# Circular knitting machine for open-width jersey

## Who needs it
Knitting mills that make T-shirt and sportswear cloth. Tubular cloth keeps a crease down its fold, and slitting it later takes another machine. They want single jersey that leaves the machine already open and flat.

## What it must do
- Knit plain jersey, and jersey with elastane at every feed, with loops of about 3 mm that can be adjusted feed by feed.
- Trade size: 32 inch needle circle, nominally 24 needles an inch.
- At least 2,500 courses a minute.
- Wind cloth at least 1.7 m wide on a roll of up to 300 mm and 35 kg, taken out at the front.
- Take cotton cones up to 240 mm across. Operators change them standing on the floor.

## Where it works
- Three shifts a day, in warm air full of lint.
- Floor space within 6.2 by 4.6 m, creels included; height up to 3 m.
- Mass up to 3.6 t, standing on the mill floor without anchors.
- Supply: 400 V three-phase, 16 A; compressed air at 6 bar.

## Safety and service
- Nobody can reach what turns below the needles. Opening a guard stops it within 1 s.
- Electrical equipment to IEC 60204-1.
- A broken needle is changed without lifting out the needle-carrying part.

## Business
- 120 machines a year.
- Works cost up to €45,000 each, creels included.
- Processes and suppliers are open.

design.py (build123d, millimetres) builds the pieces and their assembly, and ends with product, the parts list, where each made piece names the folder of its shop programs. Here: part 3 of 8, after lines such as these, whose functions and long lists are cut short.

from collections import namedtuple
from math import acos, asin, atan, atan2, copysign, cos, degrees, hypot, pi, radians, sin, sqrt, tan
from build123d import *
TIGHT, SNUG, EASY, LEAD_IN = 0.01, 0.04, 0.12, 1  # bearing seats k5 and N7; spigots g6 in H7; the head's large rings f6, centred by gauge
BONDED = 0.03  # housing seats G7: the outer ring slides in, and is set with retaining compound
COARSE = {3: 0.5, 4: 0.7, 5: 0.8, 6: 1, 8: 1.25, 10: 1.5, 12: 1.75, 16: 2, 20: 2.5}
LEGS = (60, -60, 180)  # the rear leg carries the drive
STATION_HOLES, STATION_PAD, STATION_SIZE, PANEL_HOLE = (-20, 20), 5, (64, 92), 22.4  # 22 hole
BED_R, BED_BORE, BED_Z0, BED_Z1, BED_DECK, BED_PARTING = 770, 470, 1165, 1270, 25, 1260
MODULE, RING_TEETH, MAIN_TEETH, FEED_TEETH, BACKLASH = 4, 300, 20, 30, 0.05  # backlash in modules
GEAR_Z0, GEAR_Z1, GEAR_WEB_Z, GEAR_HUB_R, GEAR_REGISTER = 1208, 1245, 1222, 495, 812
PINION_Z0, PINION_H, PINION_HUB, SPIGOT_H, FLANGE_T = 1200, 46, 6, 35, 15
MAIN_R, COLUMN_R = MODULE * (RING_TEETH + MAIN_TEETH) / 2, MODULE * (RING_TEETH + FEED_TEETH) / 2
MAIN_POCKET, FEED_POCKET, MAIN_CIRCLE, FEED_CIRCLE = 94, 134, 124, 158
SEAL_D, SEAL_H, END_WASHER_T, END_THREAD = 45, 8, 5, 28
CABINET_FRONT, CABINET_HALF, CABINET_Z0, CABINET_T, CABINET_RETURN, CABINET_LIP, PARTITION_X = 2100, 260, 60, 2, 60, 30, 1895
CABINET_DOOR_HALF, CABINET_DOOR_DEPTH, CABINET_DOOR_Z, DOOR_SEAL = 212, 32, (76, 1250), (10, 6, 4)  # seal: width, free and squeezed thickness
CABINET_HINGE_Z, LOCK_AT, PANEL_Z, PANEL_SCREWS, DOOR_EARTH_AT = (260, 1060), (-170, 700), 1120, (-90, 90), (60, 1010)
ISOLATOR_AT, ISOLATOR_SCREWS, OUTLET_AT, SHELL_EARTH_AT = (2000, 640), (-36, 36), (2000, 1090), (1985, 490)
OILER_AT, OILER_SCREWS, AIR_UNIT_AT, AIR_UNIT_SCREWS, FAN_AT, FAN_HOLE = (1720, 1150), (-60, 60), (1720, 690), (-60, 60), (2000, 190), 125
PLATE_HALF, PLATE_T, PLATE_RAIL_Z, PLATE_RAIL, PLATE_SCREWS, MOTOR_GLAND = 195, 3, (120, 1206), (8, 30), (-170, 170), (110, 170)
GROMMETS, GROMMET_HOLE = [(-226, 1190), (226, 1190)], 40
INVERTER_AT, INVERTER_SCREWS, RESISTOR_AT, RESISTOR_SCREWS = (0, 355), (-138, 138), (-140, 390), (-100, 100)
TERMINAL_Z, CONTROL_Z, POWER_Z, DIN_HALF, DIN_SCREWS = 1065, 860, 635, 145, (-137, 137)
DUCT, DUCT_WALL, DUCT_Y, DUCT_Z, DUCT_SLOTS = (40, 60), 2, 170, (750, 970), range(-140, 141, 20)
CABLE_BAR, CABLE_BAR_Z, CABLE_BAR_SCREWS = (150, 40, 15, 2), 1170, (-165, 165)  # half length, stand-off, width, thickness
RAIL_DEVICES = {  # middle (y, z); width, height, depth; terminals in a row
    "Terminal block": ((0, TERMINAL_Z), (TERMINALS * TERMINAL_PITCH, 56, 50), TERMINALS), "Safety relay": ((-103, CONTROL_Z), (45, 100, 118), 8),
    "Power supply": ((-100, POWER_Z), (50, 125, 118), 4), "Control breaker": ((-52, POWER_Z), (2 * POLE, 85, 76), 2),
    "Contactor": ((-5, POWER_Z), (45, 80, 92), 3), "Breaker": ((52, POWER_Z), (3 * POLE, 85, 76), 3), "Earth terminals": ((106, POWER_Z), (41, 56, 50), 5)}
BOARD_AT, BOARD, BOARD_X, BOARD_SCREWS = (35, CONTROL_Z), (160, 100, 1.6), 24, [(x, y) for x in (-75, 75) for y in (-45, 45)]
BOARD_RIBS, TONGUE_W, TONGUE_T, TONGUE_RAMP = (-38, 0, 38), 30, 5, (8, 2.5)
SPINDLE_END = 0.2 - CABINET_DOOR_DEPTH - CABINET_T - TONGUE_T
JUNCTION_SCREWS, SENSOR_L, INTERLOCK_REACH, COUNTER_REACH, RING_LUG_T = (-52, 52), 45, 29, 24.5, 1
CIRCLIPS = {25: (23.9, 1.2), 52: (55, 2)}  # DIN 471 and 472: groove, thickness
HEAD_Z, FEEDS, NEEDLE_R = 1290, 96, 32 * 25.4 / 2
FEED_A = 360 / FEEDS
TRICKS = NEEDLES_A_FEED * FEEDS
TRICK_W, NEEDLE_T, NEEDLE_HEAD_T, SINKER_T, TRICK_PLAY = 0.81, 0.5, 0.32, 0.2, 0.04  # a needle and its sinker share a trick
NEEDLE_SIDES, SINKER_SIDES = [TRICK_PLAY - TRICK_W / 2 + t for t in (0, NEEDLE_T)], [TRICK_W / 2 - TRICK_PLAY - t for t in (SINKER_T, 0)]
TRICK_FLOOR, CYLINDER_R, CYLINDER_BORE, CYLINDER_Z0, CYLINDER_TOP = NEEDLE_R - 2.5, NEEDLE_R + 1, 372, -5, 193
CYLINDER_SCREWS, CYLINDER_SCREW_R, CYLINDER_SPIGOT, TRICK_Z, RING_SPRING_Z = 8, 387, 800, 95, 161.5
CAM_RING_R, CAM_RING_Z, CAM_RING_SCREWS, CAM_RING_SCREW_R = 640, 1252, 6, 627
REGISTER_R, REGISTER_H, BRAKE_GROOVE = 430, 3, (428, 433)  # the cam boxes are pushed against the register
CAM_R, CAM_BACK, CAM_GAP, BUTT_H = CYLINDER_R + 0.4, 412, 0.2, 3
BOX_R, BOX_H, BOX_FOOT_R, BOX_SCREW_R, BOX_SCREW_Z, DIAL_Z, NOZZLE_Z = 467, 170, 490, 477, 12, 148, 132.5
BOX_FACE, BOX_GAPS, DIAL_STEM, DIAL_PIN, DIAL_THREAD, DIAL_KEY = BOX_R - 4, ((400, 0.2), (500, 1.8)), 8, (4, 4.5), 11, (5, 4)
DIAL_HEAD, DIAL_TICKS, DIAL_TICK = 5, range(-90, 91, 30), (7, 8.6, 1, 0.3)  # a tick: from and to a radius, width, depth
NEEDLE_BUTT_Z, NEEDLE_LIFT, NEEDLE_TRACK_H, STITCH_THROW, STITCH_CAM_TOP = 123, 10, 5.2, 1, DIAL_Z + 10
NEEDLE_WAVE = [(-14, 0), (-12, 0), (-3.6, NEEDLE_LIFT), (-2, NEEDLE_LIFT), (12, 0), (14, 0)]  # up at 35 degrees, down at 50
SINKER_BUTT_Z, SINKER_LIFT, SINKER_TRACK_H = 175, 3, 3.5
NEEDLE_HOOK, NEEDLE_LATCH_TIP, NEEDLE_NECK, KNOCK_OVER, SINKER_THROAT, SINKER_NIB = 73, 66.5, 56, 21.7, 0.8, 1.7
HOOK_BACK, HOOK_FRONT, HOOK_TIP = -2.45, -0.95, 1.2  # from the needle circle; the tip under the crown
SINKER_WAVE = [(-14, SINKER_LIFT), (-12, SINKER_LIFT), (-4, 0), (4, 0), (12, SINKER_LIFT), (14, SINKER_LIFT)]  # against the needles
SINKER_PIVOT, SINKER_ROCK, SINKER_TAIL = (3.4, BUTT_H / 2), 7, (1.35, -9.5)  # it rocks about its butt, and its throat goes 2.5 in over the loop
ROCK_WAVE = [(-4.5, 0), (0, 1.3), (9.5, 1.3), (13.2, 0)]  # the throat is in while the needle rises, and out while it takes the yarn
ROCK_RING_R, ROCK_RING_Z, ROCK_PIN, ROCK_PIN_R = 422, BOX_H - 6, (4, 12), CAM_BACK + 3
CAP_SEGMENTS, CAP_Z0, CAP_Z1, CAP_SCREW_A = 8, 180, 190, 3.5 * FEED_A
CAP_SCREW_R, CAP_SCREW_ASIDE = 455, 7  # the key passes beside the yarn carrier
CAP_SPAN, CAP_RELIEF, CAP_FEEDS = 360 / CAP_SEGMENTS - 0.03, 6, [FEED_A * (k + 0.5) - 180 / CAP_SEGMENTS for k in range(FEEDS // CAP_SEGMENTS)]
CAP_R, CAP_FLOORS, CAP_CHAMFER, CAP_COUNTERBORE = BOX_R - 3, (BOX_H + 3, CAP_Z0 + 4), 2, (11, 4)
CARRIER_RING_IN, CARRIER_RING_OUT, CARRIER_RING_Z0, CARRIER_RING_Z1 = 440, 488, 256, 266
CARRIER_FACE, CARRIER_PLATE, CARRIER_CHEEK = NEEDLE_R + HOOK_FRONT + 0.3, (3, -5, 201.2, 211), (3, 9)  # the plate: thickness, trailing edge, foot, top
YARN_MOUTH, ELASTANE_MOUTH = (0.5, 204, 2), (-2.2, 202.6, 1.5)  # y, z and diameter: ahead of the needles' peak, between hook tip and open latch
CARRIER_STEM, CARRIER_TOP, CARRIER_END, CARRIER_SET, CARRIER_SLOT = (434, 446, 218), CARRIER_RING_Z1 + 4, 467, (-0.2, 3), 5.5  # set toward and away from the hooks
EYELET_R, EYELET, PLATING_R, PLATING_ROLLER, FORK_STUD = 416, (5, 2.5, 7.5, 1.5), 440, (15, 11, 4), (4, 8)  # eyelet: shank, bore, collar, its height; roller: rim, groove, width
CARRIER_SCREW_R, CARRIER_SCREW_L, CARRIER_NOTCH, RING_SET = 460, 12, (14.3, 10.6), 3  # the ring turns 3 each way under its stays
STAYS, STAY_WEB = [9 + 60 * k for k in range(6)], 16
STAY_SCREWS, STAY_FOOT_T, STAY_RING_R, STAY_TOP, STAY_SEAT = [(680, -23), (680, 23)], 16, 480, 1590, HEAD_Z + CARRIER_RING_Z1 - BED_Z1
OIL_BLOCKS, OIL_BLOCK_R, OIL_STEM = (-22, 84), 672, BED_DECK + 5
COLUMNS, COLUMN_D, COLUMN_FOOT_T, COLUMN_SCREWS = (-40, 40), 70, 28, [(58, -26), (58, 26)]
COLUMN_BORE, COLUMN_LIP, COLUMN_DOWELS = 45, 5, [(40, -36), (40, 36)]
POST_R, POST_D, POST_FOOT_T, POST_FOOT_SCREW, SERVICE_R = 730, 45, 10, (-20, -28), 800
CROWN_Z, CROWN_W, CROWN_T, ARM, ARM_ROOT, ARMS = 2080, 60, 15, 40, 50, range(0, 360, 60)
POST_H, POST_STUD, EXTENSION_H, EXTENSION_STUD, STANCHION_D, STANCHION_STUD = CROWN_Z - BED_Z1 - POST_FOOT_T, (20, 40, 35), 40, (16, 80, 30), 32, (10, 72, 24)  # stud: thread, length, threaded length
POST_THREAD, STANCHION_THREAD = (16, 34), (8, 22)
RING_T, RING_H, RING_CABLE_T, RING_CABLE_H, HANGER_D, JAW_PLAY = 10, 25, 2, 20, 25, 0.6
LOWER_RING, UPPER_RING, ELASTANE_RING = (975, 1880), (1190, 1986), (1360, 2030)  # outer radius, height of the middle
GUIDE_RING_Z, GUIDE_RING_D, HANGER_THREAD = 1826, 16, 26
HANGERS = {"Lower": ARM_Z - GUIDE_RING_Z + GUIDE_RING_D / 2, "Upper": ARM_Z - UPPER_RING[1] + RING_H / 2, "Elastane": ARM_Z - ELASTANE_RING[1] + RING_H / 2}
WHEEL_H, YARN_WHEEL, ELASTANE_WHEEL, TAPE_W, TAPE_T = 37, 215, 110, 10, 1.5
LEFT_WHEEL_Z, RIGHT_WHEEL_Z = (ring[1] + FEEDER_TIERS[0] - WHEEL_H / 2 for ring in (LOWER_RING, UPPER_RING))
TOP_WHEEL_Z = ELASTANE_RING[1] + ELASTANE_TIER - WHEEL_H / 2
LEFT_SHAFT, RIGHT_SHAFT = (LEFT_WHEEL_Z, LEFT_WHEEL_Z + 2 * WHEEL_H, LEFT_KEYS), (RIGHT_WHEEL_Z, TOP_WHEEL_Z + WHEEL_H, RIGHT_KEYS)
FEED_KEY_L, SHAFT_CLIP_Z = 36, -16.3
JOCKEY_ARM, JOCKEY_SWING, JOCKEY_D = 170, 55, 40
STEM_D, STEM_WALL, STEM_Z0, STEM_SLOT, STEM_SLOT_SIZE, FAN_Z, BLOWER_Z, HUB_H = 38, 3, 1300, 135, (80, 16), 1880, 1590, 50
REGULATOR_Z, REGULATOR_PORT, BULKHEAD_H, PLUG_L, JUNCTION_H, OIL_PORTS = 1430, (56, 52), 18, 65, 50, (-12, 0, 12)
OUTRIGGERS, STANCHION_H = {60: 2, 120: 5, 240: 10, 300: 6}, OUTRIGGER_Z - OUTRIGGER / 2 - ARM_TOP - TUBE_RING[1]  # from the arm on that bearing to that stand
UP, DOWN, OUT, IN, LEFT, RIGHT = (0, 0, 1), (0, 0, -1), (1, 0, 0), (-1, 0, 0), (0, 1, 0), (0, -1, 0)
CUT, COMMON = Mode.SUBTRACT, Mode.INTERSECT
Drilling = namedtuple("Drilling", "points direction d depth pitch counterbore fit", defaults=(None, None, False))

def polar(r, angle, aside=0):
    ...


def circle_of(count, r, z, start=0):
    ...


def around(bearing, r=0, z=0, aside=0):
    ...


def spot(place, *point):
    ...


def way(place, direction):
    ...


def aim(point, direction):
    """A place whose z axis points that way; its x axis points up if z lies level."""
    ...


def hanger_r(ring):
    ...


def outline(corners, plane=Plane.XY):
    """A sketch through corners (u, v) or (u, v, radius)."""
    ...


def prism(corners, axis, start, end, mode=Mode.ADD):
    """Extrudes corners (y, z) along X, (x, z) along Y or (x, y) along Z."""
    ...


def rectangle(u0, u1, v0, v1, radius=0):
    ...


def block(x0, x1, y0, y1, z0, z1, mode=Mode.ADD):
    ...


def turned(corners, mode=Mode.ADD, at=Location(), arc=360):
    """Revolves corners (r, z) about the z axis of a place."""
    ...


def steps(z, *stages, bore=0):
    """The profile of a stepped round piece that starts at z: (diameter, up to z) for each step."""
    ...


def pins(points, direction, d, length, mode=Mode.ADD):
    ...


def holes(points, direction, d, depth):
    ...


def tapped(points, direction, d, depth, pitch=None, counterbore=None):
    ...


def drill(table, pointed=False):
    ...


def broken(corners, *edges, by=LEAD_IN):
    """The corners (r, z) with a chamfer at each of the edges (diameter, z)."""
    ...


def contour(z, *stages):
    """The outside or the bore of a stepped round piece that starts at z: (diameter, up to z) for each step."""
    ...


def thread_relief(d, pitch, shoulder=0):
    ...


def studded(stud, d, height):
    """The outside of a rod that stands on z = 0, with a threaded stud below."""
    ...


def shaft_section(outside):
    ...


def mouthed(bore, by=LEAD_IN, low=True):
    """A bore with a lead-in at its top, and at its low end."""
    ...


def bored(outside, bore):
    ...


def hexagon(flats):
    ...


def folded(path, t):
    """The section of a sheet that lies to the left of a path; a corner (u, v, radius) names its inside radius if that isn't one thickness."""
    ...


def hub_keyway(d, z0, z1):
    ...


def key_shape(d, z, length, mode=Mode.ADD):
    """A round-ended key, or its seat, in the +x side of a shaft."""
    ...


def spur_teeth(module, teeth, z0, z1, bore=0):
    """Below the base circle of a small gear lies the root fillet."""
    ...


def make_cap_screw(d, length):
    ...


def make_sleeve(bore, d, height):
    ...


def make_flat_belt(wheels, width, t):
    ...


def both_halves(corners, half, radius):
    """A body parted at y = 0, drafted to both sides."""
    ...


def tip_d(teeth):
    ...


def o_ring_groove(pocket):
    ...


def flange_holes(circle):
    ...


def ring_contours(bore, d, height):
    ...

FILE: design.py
def plate_fixings():
    """(y, z) of the screws of inverter, brake resistor, rails, duct and cable bar, and the thickness under their heads."""
    return ([((INVERTER_AT[0], INVERTER_AT[1] + z), 4) for z in INVERTER_SCREWS] + [((RESISTOR_AT[0], RESISTOR_AT[1] + z), 3) for z in RESISTOR_SCREWS]
            + [((y, z), 1) for z in (TERMINAL_Z, CONTROL_Z, POWER_Z) for y in DIN_SCREWS] + [((y, z), DUCT_WALL) for y in (-DUCT_Y, DUCT_Y) for z in DUCT_Z]
            + [((y, CABLE_BAR_Z), CABLE_BAR[3]) for y in CABLE_BAR_SCREWS])


def mounting_plate_holes():
    return [tapped([(0, *at) for at, _ in plate_fixings()], IN, 5, PLATE_T + 3)]


def make_mounting_plate():
    """Its face is x = 0."""
    with BuildPart() as p:
        prism(rectangle(-PLATE_HALF, PLATE_HALF, PLATE_RAIL_Z[0] - 20, PLATE_RAIL_Z[1] + 20, 5), "X", -PLATE_T, 0)
        holes([(0, y, z) for y in PLATE_SCREWS for z in PLATE_RAIL_Z], IN, 7, PLATE_T)
        holes([(0, *MOTOR_GLAND)], IN, 20.5, PLATE_T)
        drill(mounting_plate_holes())
    return p.part


def make_cable_bar():
    """Above the terminals: the looms are tied to it, so that no pull reaches their clamps."""
    (half, off, width, t), foot = CABLE_BAR, CABLE_BAR_SCREWS[1] + 10
    with BuildPart() as p:
        prism(folded([(0, foot), (0, half), (off, half), (off, -half), (0, -half), (0, -foot)], t), "Z", -width / 2, width / 2)
        holes([(0, y, 0) for y in CABLE_BAR_SCREWS], OUT, 5.5, t)
    return p.part


def cabinet_door_paths():
    """Across and upright."""
    rim, depth, half, (z0, z1) = DOOR_SEAL[2], CABINET_DOOR_DEPTH, CABINET_DOOR_HALF, CABINET_DOOR_Z
    return [[(rim, a), (depth, a), (depth, b), (rim, b)] for a, b in ((-half, half), (z0, z1))]


def make_cabinet_door():
    """Its corners are drawn open, as they leave the brake; the maker welds them shut"""
    (across, upright), depth, corner = cabinet_door_paths(), CABINET_DOOR_DEPTH, 2.5 * CABINET_T
    with BuildPart() as p:
        prism(folded(across, CABINET_T), "Z", CABINET_DOOR_Z[0] + corner, CABINET_DOOR_Z[1] - corner)
        prism(folded(upright, CABINET_T), "Y", corner - CABINET_DOOR_HALF, CABINET_DOOR_HALF - corner)
        holes([(depth, *LOCK_AT), (depth, 0, PANEL_Z)], IN, PANEL_HOLE, CABINET_T)
        holes([(depth, y, PANEL_Z) for y in PANEL_SCREWS], IN, 5.5, CABINET_T)
        holes([(depth, *DOOR_EARTH_AT)], IN, 6, CABINET_T)
    return p.part


def make_door_seal():
    frame = lambda grow: rectangle(-CABINET_DOOR_HALF - grow, CABINET_DOOR_HALF + grow, CABINET_DOOR_Z[0] - grow, CABINET_DOOR_Z[1] + grow)
    with BuildPart() as p:
        prism(frame(3), "X", 0, DOOR_SEAL[1])
        prism(frame(3 - DOOR_SEAL[0]), "X", 0, DOOR_SEAL[1], CUT)
    return p.part


def make_lock_body():
    with BuildPart() as p:
        turned(steps(-20, (22, 0), (28, 5), bore=12.1))
    return p.part


def make_lock_spindle():
    with BuildPart() as p:
        turned(steps(-CABINET_DOOR_DEPTH - CABINET_T, (16, -20.1), (12, 5.1), (20, 9)))
        block(-18, 18, -3, 3, 9, 24)
        block(-4, 4, -4, 4, SPINDLE_END, -CABINET_DOOR_DEPTH)
        holes([(0, 0, SPINDLE_END)], UP, 6, 16)
    return p.part


def make_lock_tongue():
    """Its ramped edges draw the door onto the seal."""
    half, (run, rise) = TONGUE_W / 2, TONGUE_RAMP
    with BuildPart() as p:
        prism(rectangle(-half, half, -12, 44, 5), "Z", -TONGUE_T, 0)
        block(-4.05, 4.05, -4.05, 4.05, -TONGUE_T, 0, CUT)
        for s in (-1, 1):
            prism([(s * (half - run), 0), (s * (half + run), 0), (s * (half + run), -2 * rise)], "Y", -13, 45, CUT)
    return p.part


def make_inverter():
    """Finned heat sink, mounting lugs above and below, keypad."""
    with BuildPart() as p:
        prism(rectangle(-70, 70, -128, 128, 6), "X", 0, 165)
        block(0, 4, -60, 60, -148, 148)
        block(165, 172, -35, 35, 20, 110)
        with Locations(*[(32, y, 0) for y in range(-54, 55, 12)]):
            Box(44, 8, 256, mode=CUT)
        holes([(0, 0, z) for z in INVERTER_SCREWS], OUT, 5.5, 4)
    return p.part


def make_brake_resistor():
    with BuildPart() as p:
        prism([(0, -30), (30, -24), (30, 24), (0, 30)], "Z", -88, 88)
        block(0, 3, -20, 20, -108, 108)
        holes([(0, 0, z) for z in RESISTOR_SCREWS], OUT, 5.5, 3)
    return p.part


def make_din_rail():
    """DIN rail 35 x 7.5."""
    with BuildPart() as p:
        prism([(0, -13.5), (6.5, -13.5), (6.5, -17.5), (7.5, -17.5), (7.5, -12.5), (1, -12.5), (1, 12.5), (7.5, 12.5), (7.5, 17.5), (6.5, 17.5), (6.5, 13.5), (0, 13.5)],
              "Y", -DIN_HALF, DIN_HALF)
        holes([(0, y, 0) for y in DIN_SCREWS], OUT, 5.5, 1)
    return p.part


def rail_foot(height):
    return [(3, height / 2), (3, 17.5), (7.5, 17.5), (7.5, -17.5), (3, -17.5), (3, -height / 2)]


def make_rail_device(name):
    _, (width, height, depth), count = RAIL_DEVICES[name]
    shoulder, nose, pitch = depth - 20, height / 2 - 16, width / count
    with BuildPart() as p:
        prism([(shoulder, -height / 2), (shoulder, -nose), (depth, -nose), (depth, nose), (shoulder, nose), (shoulder, height / 2), *rail_foot(height)], "Y", -width / 2, width / 2)
        holes([(shoulder, pitch * (k + 0.5) - width / 2, s * (nose + 8)) for k in range(count) for s in (-1, 1)], IN, min(0.7 * pitch, 7), 3)  # terminal screws
        if "reaker" in name:
            block(depth, depth + 9, 3 - width / 2, width / 2 - 3, 2, 10)
    return p.part


def make_board_carrier():
    """A tray that clips on the rail; the board lies on its rim, and on ribs behind the terminals and in the middle."""
    x, y = BOARD[0] / 2, BOARD[1] / 2
    with BuildPart() as p:
        prism([(BOARD_X, -y - 2), (BOARD_X, y + 2), *rail_foot(2 * y + 4)], "Y", -x - 2, x + 2)
        block(BOARD_X - 10, BOARD_X, 1.5 - x, x - 1.5, 1.5 - y, y - 1.5, CUT)
        for rib in BOARD_RIBS:
            block(BOARD_X - 10, BOARD_X, -x, x, rib - 1.5, rib + 1.5)
        pins([(BOARD_X, *at) for at in BOARD_SCREWS], IN, 8, 10)
        holes([(BOARD_X, *at) for at in BOARD_SCREWS], IN, 3, 10)
    return p.part


def make_stop_motion_board():
    with BuildPart() as p:
        prism(rectangle(-BOARD[0] / 2, BOARD[0] / 2, -BOARD[1] / 2, BOARD[1] / 2), "Z", 0, BOARD[2])
        holes([(*at, 0) for at in BOARD_SCREWS], UP, 3.2, BOARD[2])
    return p.part


def make_wiring_duct():
    width, depth = DUCT

    def ladder(w):
        with BuildSketch(Plane.YZ) as plan:
            add(outline(rectangle(-DUCT_Y - w / 2, DUCT_Y + w / 2, DUCT_Z[0] - w / 2, DUCT_Z[1] + w / 2)))
            add(outline(rectangle(w / 2 - DUCT_Y, DUCT_Y - w / 2, DUCT_Z[0] + w / 2, DUCT_Z[1] - w / 2)), mode=CUT)
        return plan.sketch

    with BuildPart() as p:
        extrude(ladder(width), depth)
        extrude(Pos(DUCT_WALL, 0, 0) * ladder(width - 2 * DUCT_WALL), depth, mode=CUT)
        with Locations(*[(depth / 2 + 8, y, DUCT_Z[1]) for y in DUCT_SLOTS]):
            Box(depth, 12, 2 * DUCT_Z[1], mode=CUT)
        holes([(0, y, z) for y in (-DUCT_Y, DUCT_Y) for z in DUCT_Z], OUT, 5.5, DUCT_WALL)
    return p.part


def make_air_filter(depth):
    """Louvred filter that snaps into the wall, whose outer face is z = 0; the deep one has a fan behind its mat."""
    half = FAN_HOLE / 2 - 0.3
    with BuildPart() as p:
        prism(rectangle(-75, 75, -75, 75, 6), "Z", 0, 7)
        prism(rectangle(-half, half, -half, half, 3), "Z", -depth, 0)
        holes([(0, 0, 2)], DOWN, 112, depth + 2)
        with Locations(*[(x, 0, 4.5) for x in range(-50, 51, 10)]):
            Box(6, 116, 5, mode=CUT)
        for s in (-1, 1):
            prism([(s * half, -CABINET_T), (s * (half + 0.9), -CABINET_T), (s * half, -9)], "Y", -12, 12)
        if depth > 30:
            turned(steps(-depth, (46, 25 - depth)))
            block(-58, 58, -3, 3, -depth, 3 - depth)
            with Locations(*[Rot(0, 0, a) * Pos(37, 0, 15 - depth) * Rot(35, 0, 0) for a in range(0, 360, 60)]):
                Box(34, 26, 1.5)
    return p.part


def make_control_panel():
    with BuildPart() as p:
        prism(rectangle(-120, 120, -85, 85, 10), "X", 0, 36)
        block(35, 36, -100, 50, -55, 65, CUT)
        with Locations(*[(36, 85, z) for z in (-45, -10, 25, 60)]):
            Box(4, 26, 20)
        pins([(0, 0, 0)], IN, 20, 6)
        holes([(0, y, 0) for y in PANEL_SCREWS], OUT, 5, 12)
    return p.part


def wall_spigot(direction):
    """Reaches through the cabinet's wall, and keeps leads and hoses off its edge."""
    pins([(0, 0, 0)], direction, GROMMET_HOLE - 1, 5)


def make_main_switch():
    """The mains cable enters by the gland underneath."""
    with BuildPart() as p:
        prism(rectangle(-42, 42, -60, 60, 6), "Y", 0, 70)
        pins([(0, 70, 0)], LEFT, 56, 8)
        block(-7, 7, 78, 98, -30, 30)
        pins([(0, 20, -60)], DOWN, 26, 24)
        wall_spigot(RIGHT)
        holes([(0, 0, z) for z in ISOLATOR_SCREWS], LEFT, 5, 12)
    return p.part


def make_oiler():
    with BuildPart() as p:
        prism(rectangle(-90, 90, -130, 0, 12), "Z", -140, 40)
        prism(rectangle(-80, 20, -115, -15, 8), "Z", 40, 95)
        pins([(55, -65, 40)], UP, 45, 18)
        pins([(0, -30, -140)], DOWN, 14, 16)
        wall_spigot(LEFT)
        holes([(x, 0, 0) for x in OILER_SCREWS], RIGHT, 5, 12)
    return p.part


def make_air_unit():
    """From +x: inlet nipple, lockable dump valve, branch block with two outlets, filter regulator with bowl and gauge."""
    with BuildPart() as p:
        prism(rectangle(-75, 75, -55, 0, 4), "Z", -25, 25)
        pins([(75, -30, 0)], OUT, 12, 28)
        pins([(50, -30, 25)], UP, 34, 30)
        pins([(0, -30, 25)], UP, 14, 16)
        turned([(0, -125), (20, -125, 12), (20, 25), (16, 25), (16, 80, 3), (0, 80)], at=Pos(-50, -30, 0))
        pins([(-50, -55, 0)], RIGHT, 40, 20)
        wall_spigot(LEFT)
        holes([(x, 0, 0) for x in AIR_UNIT_SCREWS], RIGHT, 5, 12)
    return p.part


# ---------------------------------------------------------------- knitting head

def cam_ring_section():
    low, flush, rim = CAM_RING_Z - HEAD_Z, BED_Z1 - HEAD_Z - 0.5, CAM_RING_R - EASY / 2
    return broken([(CAM_R, low), (rim, low), (rim, flush), (560, flush), (560, -2), (558, 0), (REGISTER_R, 0), (REGISTER_R, REGISTER_H), (CAM_R, REGISTER_H)], (2 * CAM_RING_R, low))


def cam_ring_holes():
    flush = BED_Z1 - HEAD_Z - 0.5
    return [tapped(circle_of(FEEDS, BOX_SCREW_R, 0), DOWN, 8, 20),  # three also take the eye bolts
            Drilling(circle_of(CAM_RING_SCREWS, CAM_RING_SCREW_R, flush), DOWN, 9, 20, counterbore=(15, flush + HEAD_Z - CAM_RING_Z - 8))]


def make_cam_ring():
    """Covers the gear, and carries the cam boxes against a register."""
    with BuildPart() as p:
        turned(cam_ring_section())
        drill(cam_ring_holes())
    return p.part


def cylinder_seat_contours():
    height = HEAD_Z + CYLINDER_Z0 - GEAR_Z1 + 3
    rim = (GEAR_REGISTER - EASY) / 2
    return [(rim - LEAD_IN, 0), (rim, LEAD_IN), (rim, height + 4)], mouthed(contour(0, (2 * CYLINDER_BORE, height), (CYLINDER_SPIGOT, height + 4)))


def cylinder_seat_holes():
    return [Drilling(circle_of(CYLINDER_SCREWS, CYLINDER_SCREW_R, 0), UP, 9, 50)]


def make_cylinder_seat():
    """Centred in the ring gear, and centres the cylinder"""
    with BuildPart() as p:
        bored(*cylinder_seat_contours())
        drill(cylinder_seat_holes())
    return p.part


def cylinder_contours():
    """The waist, under the band of tricks, and the bore."""
    waist = (CYLINDER_SPIGOT - EASY) / 2
    return [(waist - LEAD_IN, CYLINDER_Z0), (waist, CYLINDER_Z0 + LEAD_IN), (waist, CYLINDER_TOP)], [(CYLINDER_BORE, CYLINDER_Z0), (CYLINDER_BORE, 150), (394, CYLINDER_TOP)]


def cylinder_holes():
    return [tapped(circle_of(CYLINDER_SCREWS, CYLINDER_SCREW_R, CYLINDER_Z0), UP, 8, 24)]


def trick(k, rim=CYLINDER_R):
    return [polar(r, 360 * k / TRICKS, s * TRICK_W / 2) for r, s in ((rim, -1), (TRICK_FLOOR, -1), (TRICK_FLOOR, 1), (rim, 1))]


def make_needle_cylinder():
    outside, bore = cylinder_contours()
    band = Face(Wire.make_polygon([corner for k in range(TRICKS) for corner in trick(k)]), [Wire.make_circle(outside[-1][0])])
    with BuildPart() as p:
        bored(outside, bore)
        drill(cylinder_holes())
        extrude(Pos(0, 0, TRICK_Z) * band, CYLINDER_TOP - TRICK_Z, dir=UP, clean=False)
    return p.part


def one_in_each_feed(piece, first=0):
    return Compound([Rot(0, 0, FEED_A * k) * piece.solid() for k in range(first, FEEDS)])


def blade_of(profile, sides):
    prism([(NEEDLE_R + x, z) for x, z in profile], "Y", *sides)


def make_needle():
    """Stem, butt, latch and hook; the head is ground thinner on the sinker's side. The butt's underside is z = 0."""
    latch = [(x, NEEDLE_LATCH_TIP + z) for x, z in ((-1.5, 1.5), (HOOK_FRONT, 0), (-1.3, 3.2), (-2.1, 4.6))]
    hook = [(x, NEEDLE_HOOK + z) for x, z in ((-2.1, 0), (-1.3, 0), (HOOK_FRONT, -HOOK_TIP), (HOOK_FRONT, 0.1), (-1.7, 0.5), (HOOK_BACK, 0.1))]
    with BuildPart() as p:
        blade_of([(HOOK_BACK, -21), (0.9, -21), (0.9, 0), (4.4, 0), (4.4, BUTT_H), (0.9, BUTT_H), (0.9, NEEDLE_NECK - 10), (-1.5, NEEDLE_NECK), *latch, *hook], NEEDLE_SIDES)
        block(TRICK_FLOOR, CYLINDER_R, NEEDLE_SIDES[0] + NEEDLE_HEAD_T, TRICK_W, NEEDLE_NECK, NEEDLE_HOOK + 1, CUT)
    return p.part


def make_needle_set():
    return one_in_each_feed(make_needle())


def make_sinker():
    """Heel, spring leg, tail, butt, hold-down nib, throat and knock-over edge. The rocking ring holds the tail in and the nib clear of the hooks;
    where it lets go, the spring leg, which is bent 1.5 further than it sits, rocks the throat in over the new loop."""
    spring = [(HOOK_BACK, BUTT_H / 2), (-1.45, -1), (HOOK_BACK, -25), (-2.1, -25), (-0.9, -1)]
    tail = [(-0.8, -10.5), SINKER_TAIL, (0.1, -8.2)]
    butt = [(0.9, 0.5), (SINKER_PIVOT[0], 0), (SINKER_PIVOT[0], BUTT_H), (0.9, BUTT_H - 0.5)]
    head = [(x, KNOCK_OVER + z) for x, z in ((1.6, SINKER_NIB), (-0.8, SINKER_THROAT + 0.3), (0.6, SINKER_THROAT), (0.6, 0), (-3.6, 0), (-0.2, -2))]
    with BuildPart() as p:
        blade_of(spring + tail + butt + head, SINKER_SIDES)
    return p.part


def make_sinker_set(first=0):
    return one_in_each_feed(make_sinker(), first)


def make_ring_spring():
    with BuildPart() as p:
        turned([(CYLINDER_R + 1.5 + y, x) for x, y in hexagon(3)])
    return p.part


def feed_sector(inner, outer, gap):
    return [polar(r, s * FEED_A / 2, -s * gap / 2) for r, s in ((inner, -1), (outer, -1), (outer, 1), (inner, 1))]


def dovetail(play):
    """60 degrees, behind the cams."""
    neck, depth = 5 + play, 6 + play
    wide = neck + depth / tan(radians(60))
    return [(CAM_BACK, -neck), (CAM_BACK + depth, -wide), (CAM_BACK + depth, wide), (CAM_BACK, neck)]


def cam_bar():
    """The section of the drawn bar that the cams are cut from."""
    half = lambda r: r * tan(radians(FEED_A / 2)) - CAM_GAP / 2
    return [*[polar(CAM_R, degrees(atan(half(CAM_R) / CAM_R)) * k / 3) for k in range(3, -4, -1)], (CAM_BACK, -half(CAM_BACK)), *dovetail(0), (CAM_BACK, half(CAM_BACK))]


def beyond_track(wave, z, end):
    """What is cut away, from one flank of a cam track up or down to that height."""
    return [(y, z + rise) for y, rise in wave] + [(wave[-1][0], end), (wave[0][0], end)]


def cam_blank(z0, z1):
    prism(feed_sector(CAM_R - 2, CAM_BACK + 2, CAM_GAP), "Z", z0, z1)
    block(CAM_BACK, CAM_BACK + 5, -20, 20, z0, z1, CUT)
    prism(dovetail(0), "Z", z0, z1)
    turned(steps(z0, (2 * CAM_R, z1)), CUT, Rot(0, 0, 180))


def make_raising_cam():
    """Stands on the cam ring in the box's dovetail"""
    with BuildPart() as p:
        cam_blank(REGISTER_H, BOX_H)
        prism(beyond_track(NEEDLE_WAVE, NEEDLE_BUTT_Z, BOX_H), "X", NEEDLE_R - 2, BOX_R, CUT)
    return p.part

def pin_groove():
    return rectangle(CAM_BACK + 1.5, CAM_BACK + 10, DIAL_Z - (DIAL_PIN[0] + SNUG) / 2, DIAL_Z + (DIAL_PIN[0] + SNUG) / 2)


def make_stitch_cam():
    """Slides in the dovetail; the dial's pin runs in the groove across its back"""
    with BuildPart() as p:
        cam_blank(NEEDLE_BUTT_Z, STITCH_CAM_TOP)
        prism(beyond_track(NEEDLE_WAVE, NEEDLE_BUTT_Z + NEEDLE_TRACK_H, 0), "X", NEEDLE_R - 2, BOX_R, CUT)
        prism(pin_groove(), "Y", -14, 14, CUT)
    return p.part


def cam_box_profile():
    face, floor = CAM_BACK + 0.03, DIAL_Z + DIAL_STEM / 2 - 1
    return [(face, 0), (BOX_FOOT_R, 0), (BOX_FOOT_R, 16), (BOX_R, 30, 11), (BOX_R, 126), (BOX_FACE, 134, 11), (BOX_FACE, BOX_H),
            (BRAKE_GROOVE[1], BOX_H), (BRAKE_GROOVE[1], floor), (BRAKE_GROOVE[0], floor), (BRAKE_GROOVE[0], BOX_H), (face, BOX_H)]


def cam_box_side(s):
    return [polar(r, s * FEED_A / 2, -s * gap) for r, gap in BOX_GAPS]


def cam_box_holes():
    return [Drilling([(BOX_SCREW_R, 0, 30)], DOWN, 9, 30, counterbore=(15, 30 - BOX_SCREW_Z)), tapped([(CAP_SCREW_R, CAP_SCREW_ASIDE, BOX_H)], DOWN, 6, 13),
            Drilling([(BOX_FACE, 0, DIAL_Z)], IN, DIAL_STEM, 50, fit=True), tapped([(BOX_FACE, 0, DIAL_Z)], IN, 10, DIAL_THREAD + 5, 1),
            tapped([(BOX_R, 0, NOZZLE_Z)], IN, 5, 14, counterbore=(10, BOX_R - BOX_FACE)), Drilling([(BOX_R - 14, 0, NOZZLE_Z)], IN, 3.2, 37)]  # oil way into the needle track


def make_cam_box():
    with BuildPart() as p:
        prism(cam_box_profile(), "Y", -20, 20)
        prism(cam_box_side(-1) + cam_box_side(1)[::-1], "Z", 0, BOX_H, COMMON)
        prism(dovetail(0.05), "Z", 0, BOX_H, CUT)
        turned(steps(0, (2 * REGISTER_R, REGISTER_H + 0.5)), CUT, Rot(0, 0, 180))
        turned(steps(ROCK_RING_Z, (2 * ROCK_RING_R, BOX_H)), CUT, Rot(0, 0, 180))
        drill(cam_box_holes())
    return p.part


def stitch_dial_contour():
    return contour(CAM_BACK + 7 - BOX_FACE, (DIAL_STEM - SNUG, -DIAL_THREAD), (10, 0.5), (21, 2)) + [(9.5, DIAL_HEAD)]


def make_stitch_dial():
    """M10 x 1, with an off-centre pin that lifts or lowers the stitch cam; the box's face is z = 0."""
    outside, (start, end, width, depth) = stitch_dial_contour(), DIAL_TICK
    with BuildPart() as p:
        turned(shaft_section(outside))
        turned(thread_relief(10, 1, 0.5), CUT)
        pins([(0, STITCH_THROW, outside[0][1])], DOWN, *DIAL_PIN)
        drill([Drilling([(0, 0, DIAL_HEAD)], DOWN, DIAL_KEY[0] - 0.1, DIAL_KEY[1] + 1)], pointed=True)
        prism(hexagon(DIAL_KEY[0]), "Z", DIAL_HEAD - DIAL_KEY[1], DIAL_HEAD, CUT)
        with BuildSketch(Plane.XY.offset(DIAL_HEAD)):
            with Locations(*[Rot(0, 0, a) * Pos((start + end) / 2, 0) for a in DIAL_TICKS]):
                SlotCenterToCenter(end - start, width)
        extrude(amount=-depth, mode=CUT)
    return p.part


def make_dial_brake():
    """Lies in the groove of the cam boxes; the sinker cams press it on the stems of all dials"""
    with BuildPart() as p:
        turned(rectangle(BRAKE_GROOVE[0] + 0.5, BRAKE_GROOVE[1] - 0.5, DIAL_Z + DIAL_STEM / 2 - 0.4, BOX_H))
    return p.part


def make_needle_detector():
    """Looks through a cam box's oil way at the butts that pass"""
    with BuildPart() as p:
        turned(steps(-42, (2.8, -6), (5, 0), (9, 22)))
    return p.part


def cap_holes(counterbore=None):
    return [Drilling([(*polar(CAP_SCREW_R, s * CAP_SCREW_A, CAP_SCREW_ASIDE), CAP_Z1 if counterbore else CAP_Z0) for s in (-1, 1)], DOWN, 6.6, CAP_Z1 - CAP_Z0, counterbore=counterbore)]


def cap_segment(section, track):
    """An eighth of a ring on top of the cam boxes, with one flank of the sinker track on its inner lip."""
    turned(section, at=Rot(0, 0, -CAP_SPAN / 2), arc=CAP_SPAN)
    wave = outline(track, Plane.YZ.offset(NEEDLE_R)).face()
    for turn in (Rot(0, 0, a) for a in CAP_FEEDS):
        extrude(turn * wave, CAM_BACK + 1 - NEEDLE_R, dir=way(turn, OUT), mode=CUT)


def rocking_track():
    return [polar(sqrt(CAM_R ** 2 - y ** 2) + depth, FEED_A * k, y) for k in range(FEEDS) for y, depth in ROCK_WAVE]


def rocking_ring_holes():
    return [Drilling([(*polar(ROCK_PIN_R, FEED_A / 2), BOX_H)], DOWN, ROCK_PIN[0], BOX_H - ROCK_RING_Z + 2, fit=True)]


def make_rocking_ring():
    """Its lobes hold the sinkers' tails in, and its hollows let them out. It is clamped in a rebate of the cam boxes, and pinned to a sinker cam"""
    track = rocking_track()
    with BuildPart() as p:
        with BuildSketch(Plane.XY.offset(ROCK_RING_Z)):
            Circle(ROCK_RING_R - EASY / 2)
            Polygon(*track, align=None, mode=CUT)
        extrude(amount=BOX_H - ROCK_RING_Z)
        drill(rocking_ring_holes())
    return p.part


def sinker_cam_holes():
    return [*cap_holes(), Drilling([(ROCK_PIN_R, 0, CAP_Z0)], DOWN, ROCK_PIN[0] + 0.2, CAP_Z0 - BOX_H)]


def make_sinker_cam():
    relief = CAM_BACK + CAP_RELIEF
    with BuildPart() as p:
        cap_segment([(CAM_R, BOX_H), (CAP_R, BOX_H), (CAP_R, CAP_Z0), (relief, CAP_Z0), (relief, CAP_FLOORS[0]), (CAM_BACK, CAP_FLOORS[0]), (CAM_BACK, CAP_Z0), (CAM_R, CAP_Z0)],
                    beyond_track(SINKER_WAVE, SINKER_BUTT_Z, CAP_Z1))
        drill(sinker_cam_holes())
    return p.part


def make_sinker_cap():
    relief = CAM_BACK + CAP_RELIEF
    with BuildPart() as p:
        cap_segment([(CAM_R, CAP_Z0 - 3), (CAM_BACK, CAP_Z0 - 3), (CAM_BACK, CAP_FLOORS[1]), (relief, CAP_FLOORS[1]), (relief, CAP_Z0), (CAP_R, CAP_Z0),
                     (CAP_R, CAP_Z1 - CAP_CHAMFER), (CAP_R - CAP_CHAMFER, CAP_Z1), (CAM_R, CAP_Z1)], beyond_track(SINKER_WAVE, SINKER_BUTT_Z + SINKER_TRACK_H, BOX_H))
        drill(cap_holes(CAP_COUNTERBORE))
    return p.part


def carrier_ring_holes():
    through = CARRIER_RING_Z1 - CARRIER_RING_Z0 + 6
    return [tapped(circle_of(FEEDS, CARRIER_SCREW_R, CARRIER_RING_Z1), DOWN, 5, through), tapped([spot(around(a, STAY_RING_R, CARRIER_RING_Z1)) for a in STAYS], DOWN, 8, through)]


def make_carrier_ring():
    with BuildPart() as p:
        turned(rectangle(CARRIER_RING_IN, CARRIER_RING_OUT, CARRIER_RING_Z0, CARRIER_RING_Z1))
        with BuildSketch(Plane.XY.offset(CARRIER_RING_Z0)):
            with PolarLocations(CARRIER_RING_IN, FEEDS):
                SlotOverall(2 * CARRIER_NOTCH[0], CARRIER_NOTCH[1])
        extrude(amount=CARRIER_RING_Z1 - CARRIER_RING_Z0, mode=CUT)
        drill(carrier_ring_holes())
    return p.part


def yarn_carrier_holes():
    """The mouths of yarn and elastane, the eyelet's seat, and that of the roller's fork."""
    return [*[Drilling([(CARRIER_FACE, y, z)], OUT, d, CARRIER_PLATE[0]) for y, z, d in (YARN_MOUTH, ELASTANE_MOUTH)],
            Drilling([(EYELET_R, 0, CARRIER_TOP)], DOWN, EYELET[0] + 0.1, CARRIER_TOP - CARRIER_RING_Z1),
            Drilling([(PLATING_R, ELASTANE_MOUTH[0], CARRIER_STEM[2])], UP, FORK_STUD[0] + 0.1, FORK_STUD[1] + 1)]


def carrier_slot():
    inner, outer = (CARRIER_SCREW_R - travel + s * (CARRIER_SLOT - 5) / 2 for travel, s in zip(CARRIER_SET[::-1], (1, -1)))
    return Pos((inner + outer) / 2, 0, CARRIER_TOP) * SlotCenterToCenter(outer - inner, CARRIER_SLOT)


def yarn_carrier_casting():
    """Its plate stands 0.3 from the hooks and keeps the latches open. A cheek on the leading side joins it to the stem, which slides in a notch of the carrier ring."""
    (t, trailing, foot, top), (inner, outer, under), ring = CARRIER_PLATE, CARRIER_STEM, CARRIER_RING_Z1
    with BuildPart() as p:
        block(CARRIER_FACE, CARRIER_FACE + t, trailing, CARRIER_CHEEK[1], foot, top)
        prism([(CARRIER_FACE, foot), (411, foot), (416, 197), (inner + 3, 197, 4), (inner + 3, 230), (inner - 3, 230), (417, top + 2), (CARRIER_FACE, top)], "Y", *CARRIER_CHEEK)
        prism([(inner - 8, under), (outer, under), (outer, 230), (inner - 3, 230)], "Y", -7, CARRIER_CHEEK[1])
        block(inner, outer, -5, 5, under, ring)
        block(inner, CARRIER_END, -8, 8, ring, CARRIER_TOP)
        block(EYELET_R - 5, inner, -5, 5, ring, CARRIER_TOP)
    return p.part


def make_yarn_carrier():
    slot = carrier_slot()
    with BuildPart() as p:
        add(yarn_carrier_casting())
        drill(yarn_carrier_holes(), pointed=True)
        extrude(slot, CARRIER_RING_Z1 - CARRIER_TOP, mode=CUT)
    return p.part


def make_carrier_eyelet():
    shank, bore, collar, height = EYELET
    with BuildPart() as p:
        turned(contour(CARRIER_RING_Z1 - 1, (shank, CARRIER_TOP), (collar, CARRIER_TOP + height))
               + mouthed(contour(CARRIER_RING_Z1 - 1, (bore, CARRIER_TOP + height)), height, low=False)[::-1], at=Pos(EYELET_R, 0, 0))
    return p.part


def make_carrier_eyelets():
    return one_in_each_feed(make_carrier_eyelet(), 1)


PLATING_AXIS = aim((PLATING_R, ELASTANE_MOUTH[0], ELASTANE_MOUTH[1] + PLATING_ROLLER[1] / 2), LEFT)


def make_plating_fork():
    """Hangs by its stud under the carrier's stem, and carries the roller's axle."""
    (x, y, z), gap, under = spot(PLATING_AXIS), PLATING_ROLLER[2] / 2 + 0.1, CARRIER_STEM[2]
    side = [(gap, under - 1.5), (gap, z - 3), (gap + 1, z - 3), (gap + 1, under)]
    with BuildPart() as p:
        prism([(y + s * u, v) for s in (1, -1) for u, v in side[::s]], "X", x - 3, x + 3)
        pins([(x, y, under)], UP, *FORK_STUD)
        pins([(x, y - gap, z)], LEFT, 2, 2 * gap)
    return p.part


def make_plating_roller():
    """The elastane runs under it, and level into its mouth."""
    rim, groove, half = (size / 2 for size in PLATING_ROLLER)
    with BuildPart() as p:
        turned([(1.05, -half), (rim, -half), (groove, 0), (rim, half), (1.05, half)], at=PLATING_AXIS)
    return p.part


def make_plating_forks():
    return one_in_each_feed(make_plating_fork(), 1)


def make_plating_rollers():
    return one_in_each_feed(make_plating_roller(), 1)


def make_carrier_screws():
    return one_in_each_feed(Pos(CARRIER_SCREW_R, 0, CARRIER_TOP) * make_cap_screw(5, CARRIER_SCREW_L), 1)


def ring_stay_casting():
    """Parted in its middle plane, with stock on sole and ring seat."""
    top, ring = STAY_TOP - BED_Z1, STAY_SEAT - 2.5
    with BuildPart() as p:
        add(both_halves([(642, 4), (670, 4), (668, STAY_FOOT_T), (584, 294, 6), (571, 296, 3), (571, top, 4), (471, top, 3), (471, ring, 2.5), (492, ring, 3), (492, 274, 3), (554, 274, 8)], STAY_WEB - 1, 2))
        add(both_halves(rectangle(640, 692, -2.5, STAY_FOOT_T + 2.5, 3), STAY_SCREWS[1][1] + 10, 2))
    return p.part


def ring_stay_holes():
    return [Drilling([(r, y, 0) for r, y in STAY_SCREWS], UP, 9, STAY_FOOT_T + 1)]


def ring_stay_slots():
    """For the head and the shank of the ring's screw, each with its depth: all carriers are set forward or back together."""
    return [(Pos(STAY_RING_R, 0, STAY_TOP - BED_Z1) * SlotCenterToCenter(2 * RING_SET, width, rotation=90), depth) for width, depth in ((14, 13), (9, STAY_TOP - BED_Z1 - STAY_SEAT))]


def make_ring_stay():
    """Leans in from the bed and carries the carrier ring; the bed's top is z = 0."""
    slots = ring_stay_slots()
    with BuildPart() as p:
        add(ring_stay_casting())
        block(600, 700, -40, 40, -10, 0, CUT)
        block(450, CARRIER_RING_OUT + 1, -40, 40, STAY_SEAT - 20, STAY_SEAT, CUT)
        for s in (-1, 1):
            block(600, 700, s * STAY_WEB, s * 40, STAY_FOOT_T, 30, CUT)
        drill(ring_stay_holes())
        for slot, depth in slots:
            extrude(slot, -depth, mode=CUT)
    return p.part


def make_oil_nozzle():
    with BuildPart() as p:
        turned(steps(-6, (5, 0), (9, 14), bore=1.5))
    return p.part


def make_oil_distributor():
    """Fed through its stem, from under the bed's deck."""
    with BuildPart() as p:
        turned(steps(-OIL_STEM, (8, -14), (10, 0), (36, 14)))
        pins([(0, y, 14) for y in OIL_PORTS], UP, 8, 6)
    return p.part


# ---------------------------------------------------------------- feeder drive

def feed_pinion_contours():
    return contour(0, (33.5, PINION_HUB), (tip_d(FEED_TEETH), PINION_H)), mouthed(contour(0, (25 + 2 * TIGHT, PINION_H)), 0.5)


def make_feed_pinion():
    outside, bore = feed_pinion_contours()
    with BuildPart() as p:
        bored(outside[:1] + [(outside[0][0], PINION_H)], bore)
        spur_teeth(MODULE, FEED_TEETH, PINION_HUB, PINION_H, 2 * outside[0][0])
        hub_keyway(25, 0, PINION_H)
    return p.part


def pinion_flange_contours():
    """Outside, and the blind housing seat 6205, G7 and 1 deeper than the bearing, which finds its own height in it."""
    rim = FEED_CIRCLE + 20
    return (broken(steps(-FLANGE_T, (rim, 0), (FEED_POCKET - SNUG, SPIGOT_H)), (rim, -FLANGE_T), (FEED_POCKET, SPIGOT_H))[1:-1],
            mouthed(contour(SPIGOT_H - 23, (40, SPIGOT_H - 16), (52 + BONDED, SPIGOT_H)), low=False))


def make_pinion_flange():
    """Shuts a pinion's pocket from below"""
    outside, bore = pinion_flange_contours()
    with BuildPart() as p:
        turned(shaft_section(outside))
        turned(shaft_section(bore), CUT)
        turned(o_ring_groove(FEED_POCKET), CUT)
        drill(flange_holes(FEED_CIRCLE))
    return p.part


def circlip_groove(d, z):
    groove, t = CIRCLIPS[d]
    return rectangle(*sorted((groove / 2, d - groove / 2)), z, z + t + 0.1)


def feed_shaft_contour(wheel_z, top_z):
    """Two shaft seats 6205; the pinion's underside is z = 0, and the heights given count from the floor."""
    low, seat, top = -19, wheel_z - PINION_Z0, top_z - 1 - PINION_Z0
    return broken(steps(low, (25 + TIGHT, PINION_H), (30, seat - 15), (25 + TIGHT, seat), (25 - 2 * TIGHT, top)), (25, low), (25, top))[1:-1]


def feed_shaft(wheel_z, top_z, keys):
    outside = feed_shaft_contour(wheel_z, top_z)
    with BuildPart() as p:
        turned(shaft_section(outside))
        turned(circlip_groove(25, SHAFT_CLIP_Z), CUT)
        for z in keys:
            key_shape(25, z - PINION_Z0, FEED_KEY_L, CUT)
        holes([(0, 0, outside[-1][1])], DOWN, 10, END_THREAD)
    return p.part


def make_left_feed_shaft():
    return feed_shaft(*LEFT_SHAFT)


def make_right_feed_shaft():
    return feed_shaft(*RIGHT_SHAFT)


def column_bore(wheel_z):
    """Housing seat 6205, under the variable pulleys."""
    seat = wheel_z - BED_Z1
    return mouthed(contour(0, (COLUMN_BORE, seat - 15), (52 - TIGHT, seat + COLUMN_LIP)), 0.5, low=False)


def column_tube(wheel_z):
    with BuildPart() as p:
        bored(contour(0, (COLUMN_D, wheel_z - BED_Z1 + COLUMN_LIP)), column_bore(wheel_z))
        turned(circlip_groove(52, wheel_z - BED_Z1), CUT)
    return p.part


def make_left_column():
    return column_tube(LEFT_WHEEL_Z)


def make_right_column():
    return column_tube(RIGHT_WHEEL_Z)


def column_foot_plan():
    return [(-46, -46, 40), (76, -46, 12), (76, 46, 12), (-46, 46, 40)]


def column_foot_holes():
    """Screws, and dowels that are reamed once the pinion's backlash is set."""
    return [Drilling([(*at, COLUMN_FOOT_T) for at in COLUMN_SCREWS], DOWN, 9, COLUMN_FOOT_T, counterbore=(15, 10)),
            Drilling([(*at, COLUMN_FOOT_T) for at in COLUMN_DOWELS], DOWN, 6, COLUMN_FOOT_T + 2, fit=True)]


def make_column_foot():
    with BuildPart() as p:
        prism(column_foot_plan(), "Z", 0, COLUMN_FOOT_T)
        holes([(0, 0, 0)], UP, COLUMN_D + 0.1, COLUMN_FOOT_T)
        drill(column_foot_holes())
    return p.part


def make_quality_wheel(d):
    """Variable pulley, set to that diameter."""
    with BuildPart() as p:
        turned(steps(0, (33, 6), (d + 25, 12), (d, 25), (d + 25, 31), (70, WHEEL_H), bore=25))
        hub_keyway(25, 0, WHEEL_H)
    return p.part


def wheel_spacer_contours():
    return ring_contours(25.1, 42, TOP_WHEEL_Z - RIGHT_WHEEL_Z - 2 * WHEEL_H)


def make_wheel_spacer():
    outside, bore = wheel_spacer_contours()
    with BuildPart() as p:
        bored(outside, bore)
        hub_keyway(25, 0, outside[-1][1])
    return p.part


def make_tensioner_arm():
    """Clamps round a post; the lowest belt runs at z = 0."""
    with BuildPart() as p:
        turned(steps(-28, (64, -14)))
        prism(rectangle(-48, JOCKEY_ARM + 12, -12, 12, 5), "Z", -28, -14)
        turned(steps(-14, (12, 50.1), (18, 54)), at=Pos(JOCKEY_ARM, 0, 0))
        holes([(0, 0, -28)], UP, POST_D, 14)
        block(-50, 0, -1, 1, -28, -14, CUT)
    return p.part


def make_tensioner_roller():
    with BuildPart() as p:
        turned(steps(-13.9, (JOCKEY_D + 8, -9), (JOCKEY_D, 46), (JOCKEY_D + 8, 50), bore=12.1))
    return p.part


def tensioner_place(side, z):
    return around(side * LEGS[0], POST_R, z) * Rot(0, 0, -side * JOCKEY_SWING)


def make_feeder_belt(r, bearings, pulley, side, wheel):
    """Round all pulleys of a ring, and in between two of them to the tensioner and the variable pulley."""
    column = side * COLUMNS[1]
    ring = [(*spot(around(a, r))[:2], pulley / 2) for a in sorted(bearings, key=lambda a: (a - column) % 360)]
    detour = [(*spot(around(column, COLUMN_R))[:2], -wheel / 2), (*spot(tensioner_place(side, 0), JOCKEY_ARM, 0, 0)[:2], -JOCKEY_D / 2)]
    return make_flat_belt(ring + detour[::side], TAPE_W, TAPE_T)


# ---------------------------------------------------------------- posts, rings and feeders

def tommy_hole(d, z, size=10):
    return [Drilling([(0, -d / 2, z)], LEFT, size, d)]


def make_post():
    with BuildPart() as p:
        turned(shaft_section(studded(POST_STUD, POST_D, POST_H)))
        turned(thread_relief(POST_STUD[0], COARSE[POST_STUD[0]]), CUT)
        drill([tapped([(0, 0, POST_H)], DOWN, *POST_THREAD)], pointed=True)
        drill(tommy_hole(POST_D, POST_H / 2))
    return p.part


def post_foot_holes():
    return [Drilling([(*POST_FOOT_SCREW, POST_FOOT_T)], DOWN, 9, POST_FOOT_T), tapped([(SERVICE_R - POST_R, 0, POST_FOOT_T)], DOWN, 20, POST_FOOT_T + 7, 1.5)]  # for a socket or union


def make_post_foot():
    with BuildPart() as p:
        prism(rectangle(-34, 110, -42, 42, 10), "Z", 0, POST_FOOT_T)
        holes([(0, 0, 0)], UP, 21, POST_FOOT_T)
        drill(post_foot_holes())
    return p.part


def make_post_extension():
    with BuildPart() as p:
        turned(shaft_section(studded(EXTENSION_STUD, POST_D, EXTENSION_H)))
        drill(tommy_hole(POST_D, EXTENSION_H - 12))
    return p.part


def crown_ring_holes():
    return [Drilling([spot(around(a, POST_R)) for a in LEGS], UP, 17.5, CROWN_T), tapped([spot(JUNCTION, 0, y, -CROWN_Z) for y in JUNCTION_SCREWS], UP, 5, CROWN_T + 4)]


def make_crown_ring():
    with BuildPart() as p:
        turned(rectangle(POST_R - CROWN_W / 2, POST_R + CROWN_W / 2, 0, CROWN_T))
        drill(crown_ring_holes())
    return p.part


JUNCTION = around(-72, POST_R, CROWN_Z)


def make_junction_box():
    """Gathers the stop motions; hangs under the crown ring"""
    with BuildPart() as p:
        prism(rectangle(-32, 32, -44, 44, 5), "Z", -JUNCTION_H, 0)
        block(-12, 12, -60, 60, -3, 0)
        holes([(0, y, 0) for y in JUNCTION_SCREWS], DOWN, 5.5, 3)
    return p.part


def make_bulkhead(d):
    with BuildPart() as p:
        turned(steps(-POST_FOOT_T, (20, 0), (d, BULKHEAD_H)))
        prism(hexagon(27), "Z", 0, 5)
    return p.part


def make_feeder_plug():
    """M23 x 1; the socket's mouth is z = 0."""
    with BuildPart() as p:
        turned(steps(-10, (27, PLUG_L)))
        holes([(0, 0, 0)], DOWN, 23, 10)
    return p.part


def make_air_regulator():
    """Clamps on a post, whose axis is the origin."""
    with BuildPart() as p:
        block(0, 74, -32, 32, -30, 30)
        holes([(0, 0, -30)], UP, POST_D, 60)
        turned(steps(74, (44, 96), (32, 126)), at=aim((0, 0, 0), OUT))
        pins([(REGULATOR_PORT[0], 0, -REGULATOR_PORT[1])], UP, 16, 2 * REGULATOR_PORT[1])
    return p.part


def make_crown_hub():
    return make_sleeve(STEM_D + 0.1, 240, CROWN_T)


def crown_arm_holes():
    return [Drilling([(hanger_r(ring), 0, ARM) for ring in (LOWER_RING, UPPER_RING, ELASTANE_RING)], DOWN, 11, ARM), Drilling([(POST_R, 0, ARM)], DOWN, 17.5, ARM)]


def make_crown_arm():
    with BuildPart() as p:
        prism(rectangle(-ARM / 2, ARM / 2, 0, ARM), "X", ARM_ROOT, ELASTANE_RING[0])
        drill(crown_arm_holes())
    return p.part


def half_ring(section):
    turned(section, at=Rot(0, 0, -90), arc=180)


def feeder_ring(ring):
    with BuildPart() as p:
        half_ring(rectangle(ring[0] - RING_T, ring[0], -RING_H / 2, RING_H / 2))
    return p.part


def hanger(length):
    with BuildPart() as p:
        turned(steps(-length, (HANGER_D, 0)))
        drill([tapped([(0, 0, 0)], DOWN, 10, HANGER_THREAD)], pointed=True)
    return p.part


def make_lower_ring():
    return feeder_ring(LOWER_RING)


def make_upper_ring():
    return feeder_ring(UPPER_RING)


def make_elastane_ring():
    return feeder_ring(ELASTANE_RING)


def make_lower_hanger():
    return hanger(HANGERS["Lower"])


def make_upper_hanger():
    return hanger(HANGERS["Upper"])


def make_elastane_hanger():
    return hanger(HANGERS["Elastane"])


def guide_ring_r():
    return hanger_r(LOWER_RING) - (HANGER_D + GUIDE_RING_D) / 2


def make_guide_ring():
    """The yarns run in over it, on their way down to the carriers."""
    with BuildPart() as p:
        Torus(guide_ring_r(), GUIDE_RING_D / 2)
    return p.part


def make_stanchion():
    """Its stud holds tube ring and hanger to an arm."""
    with BuildPart() as p:
        turned(shaft_section(studded(STANCHION_STUD, STANCHION_D, STANCHION_H)))
        drill([tapped([(0, 0, STANCHION_H)], DOWN, *STANCHION_THREAD)], pointed=True)
        drill(tommy_hole(STANCHION_D, STANCHION_H / 2))
    return p.part
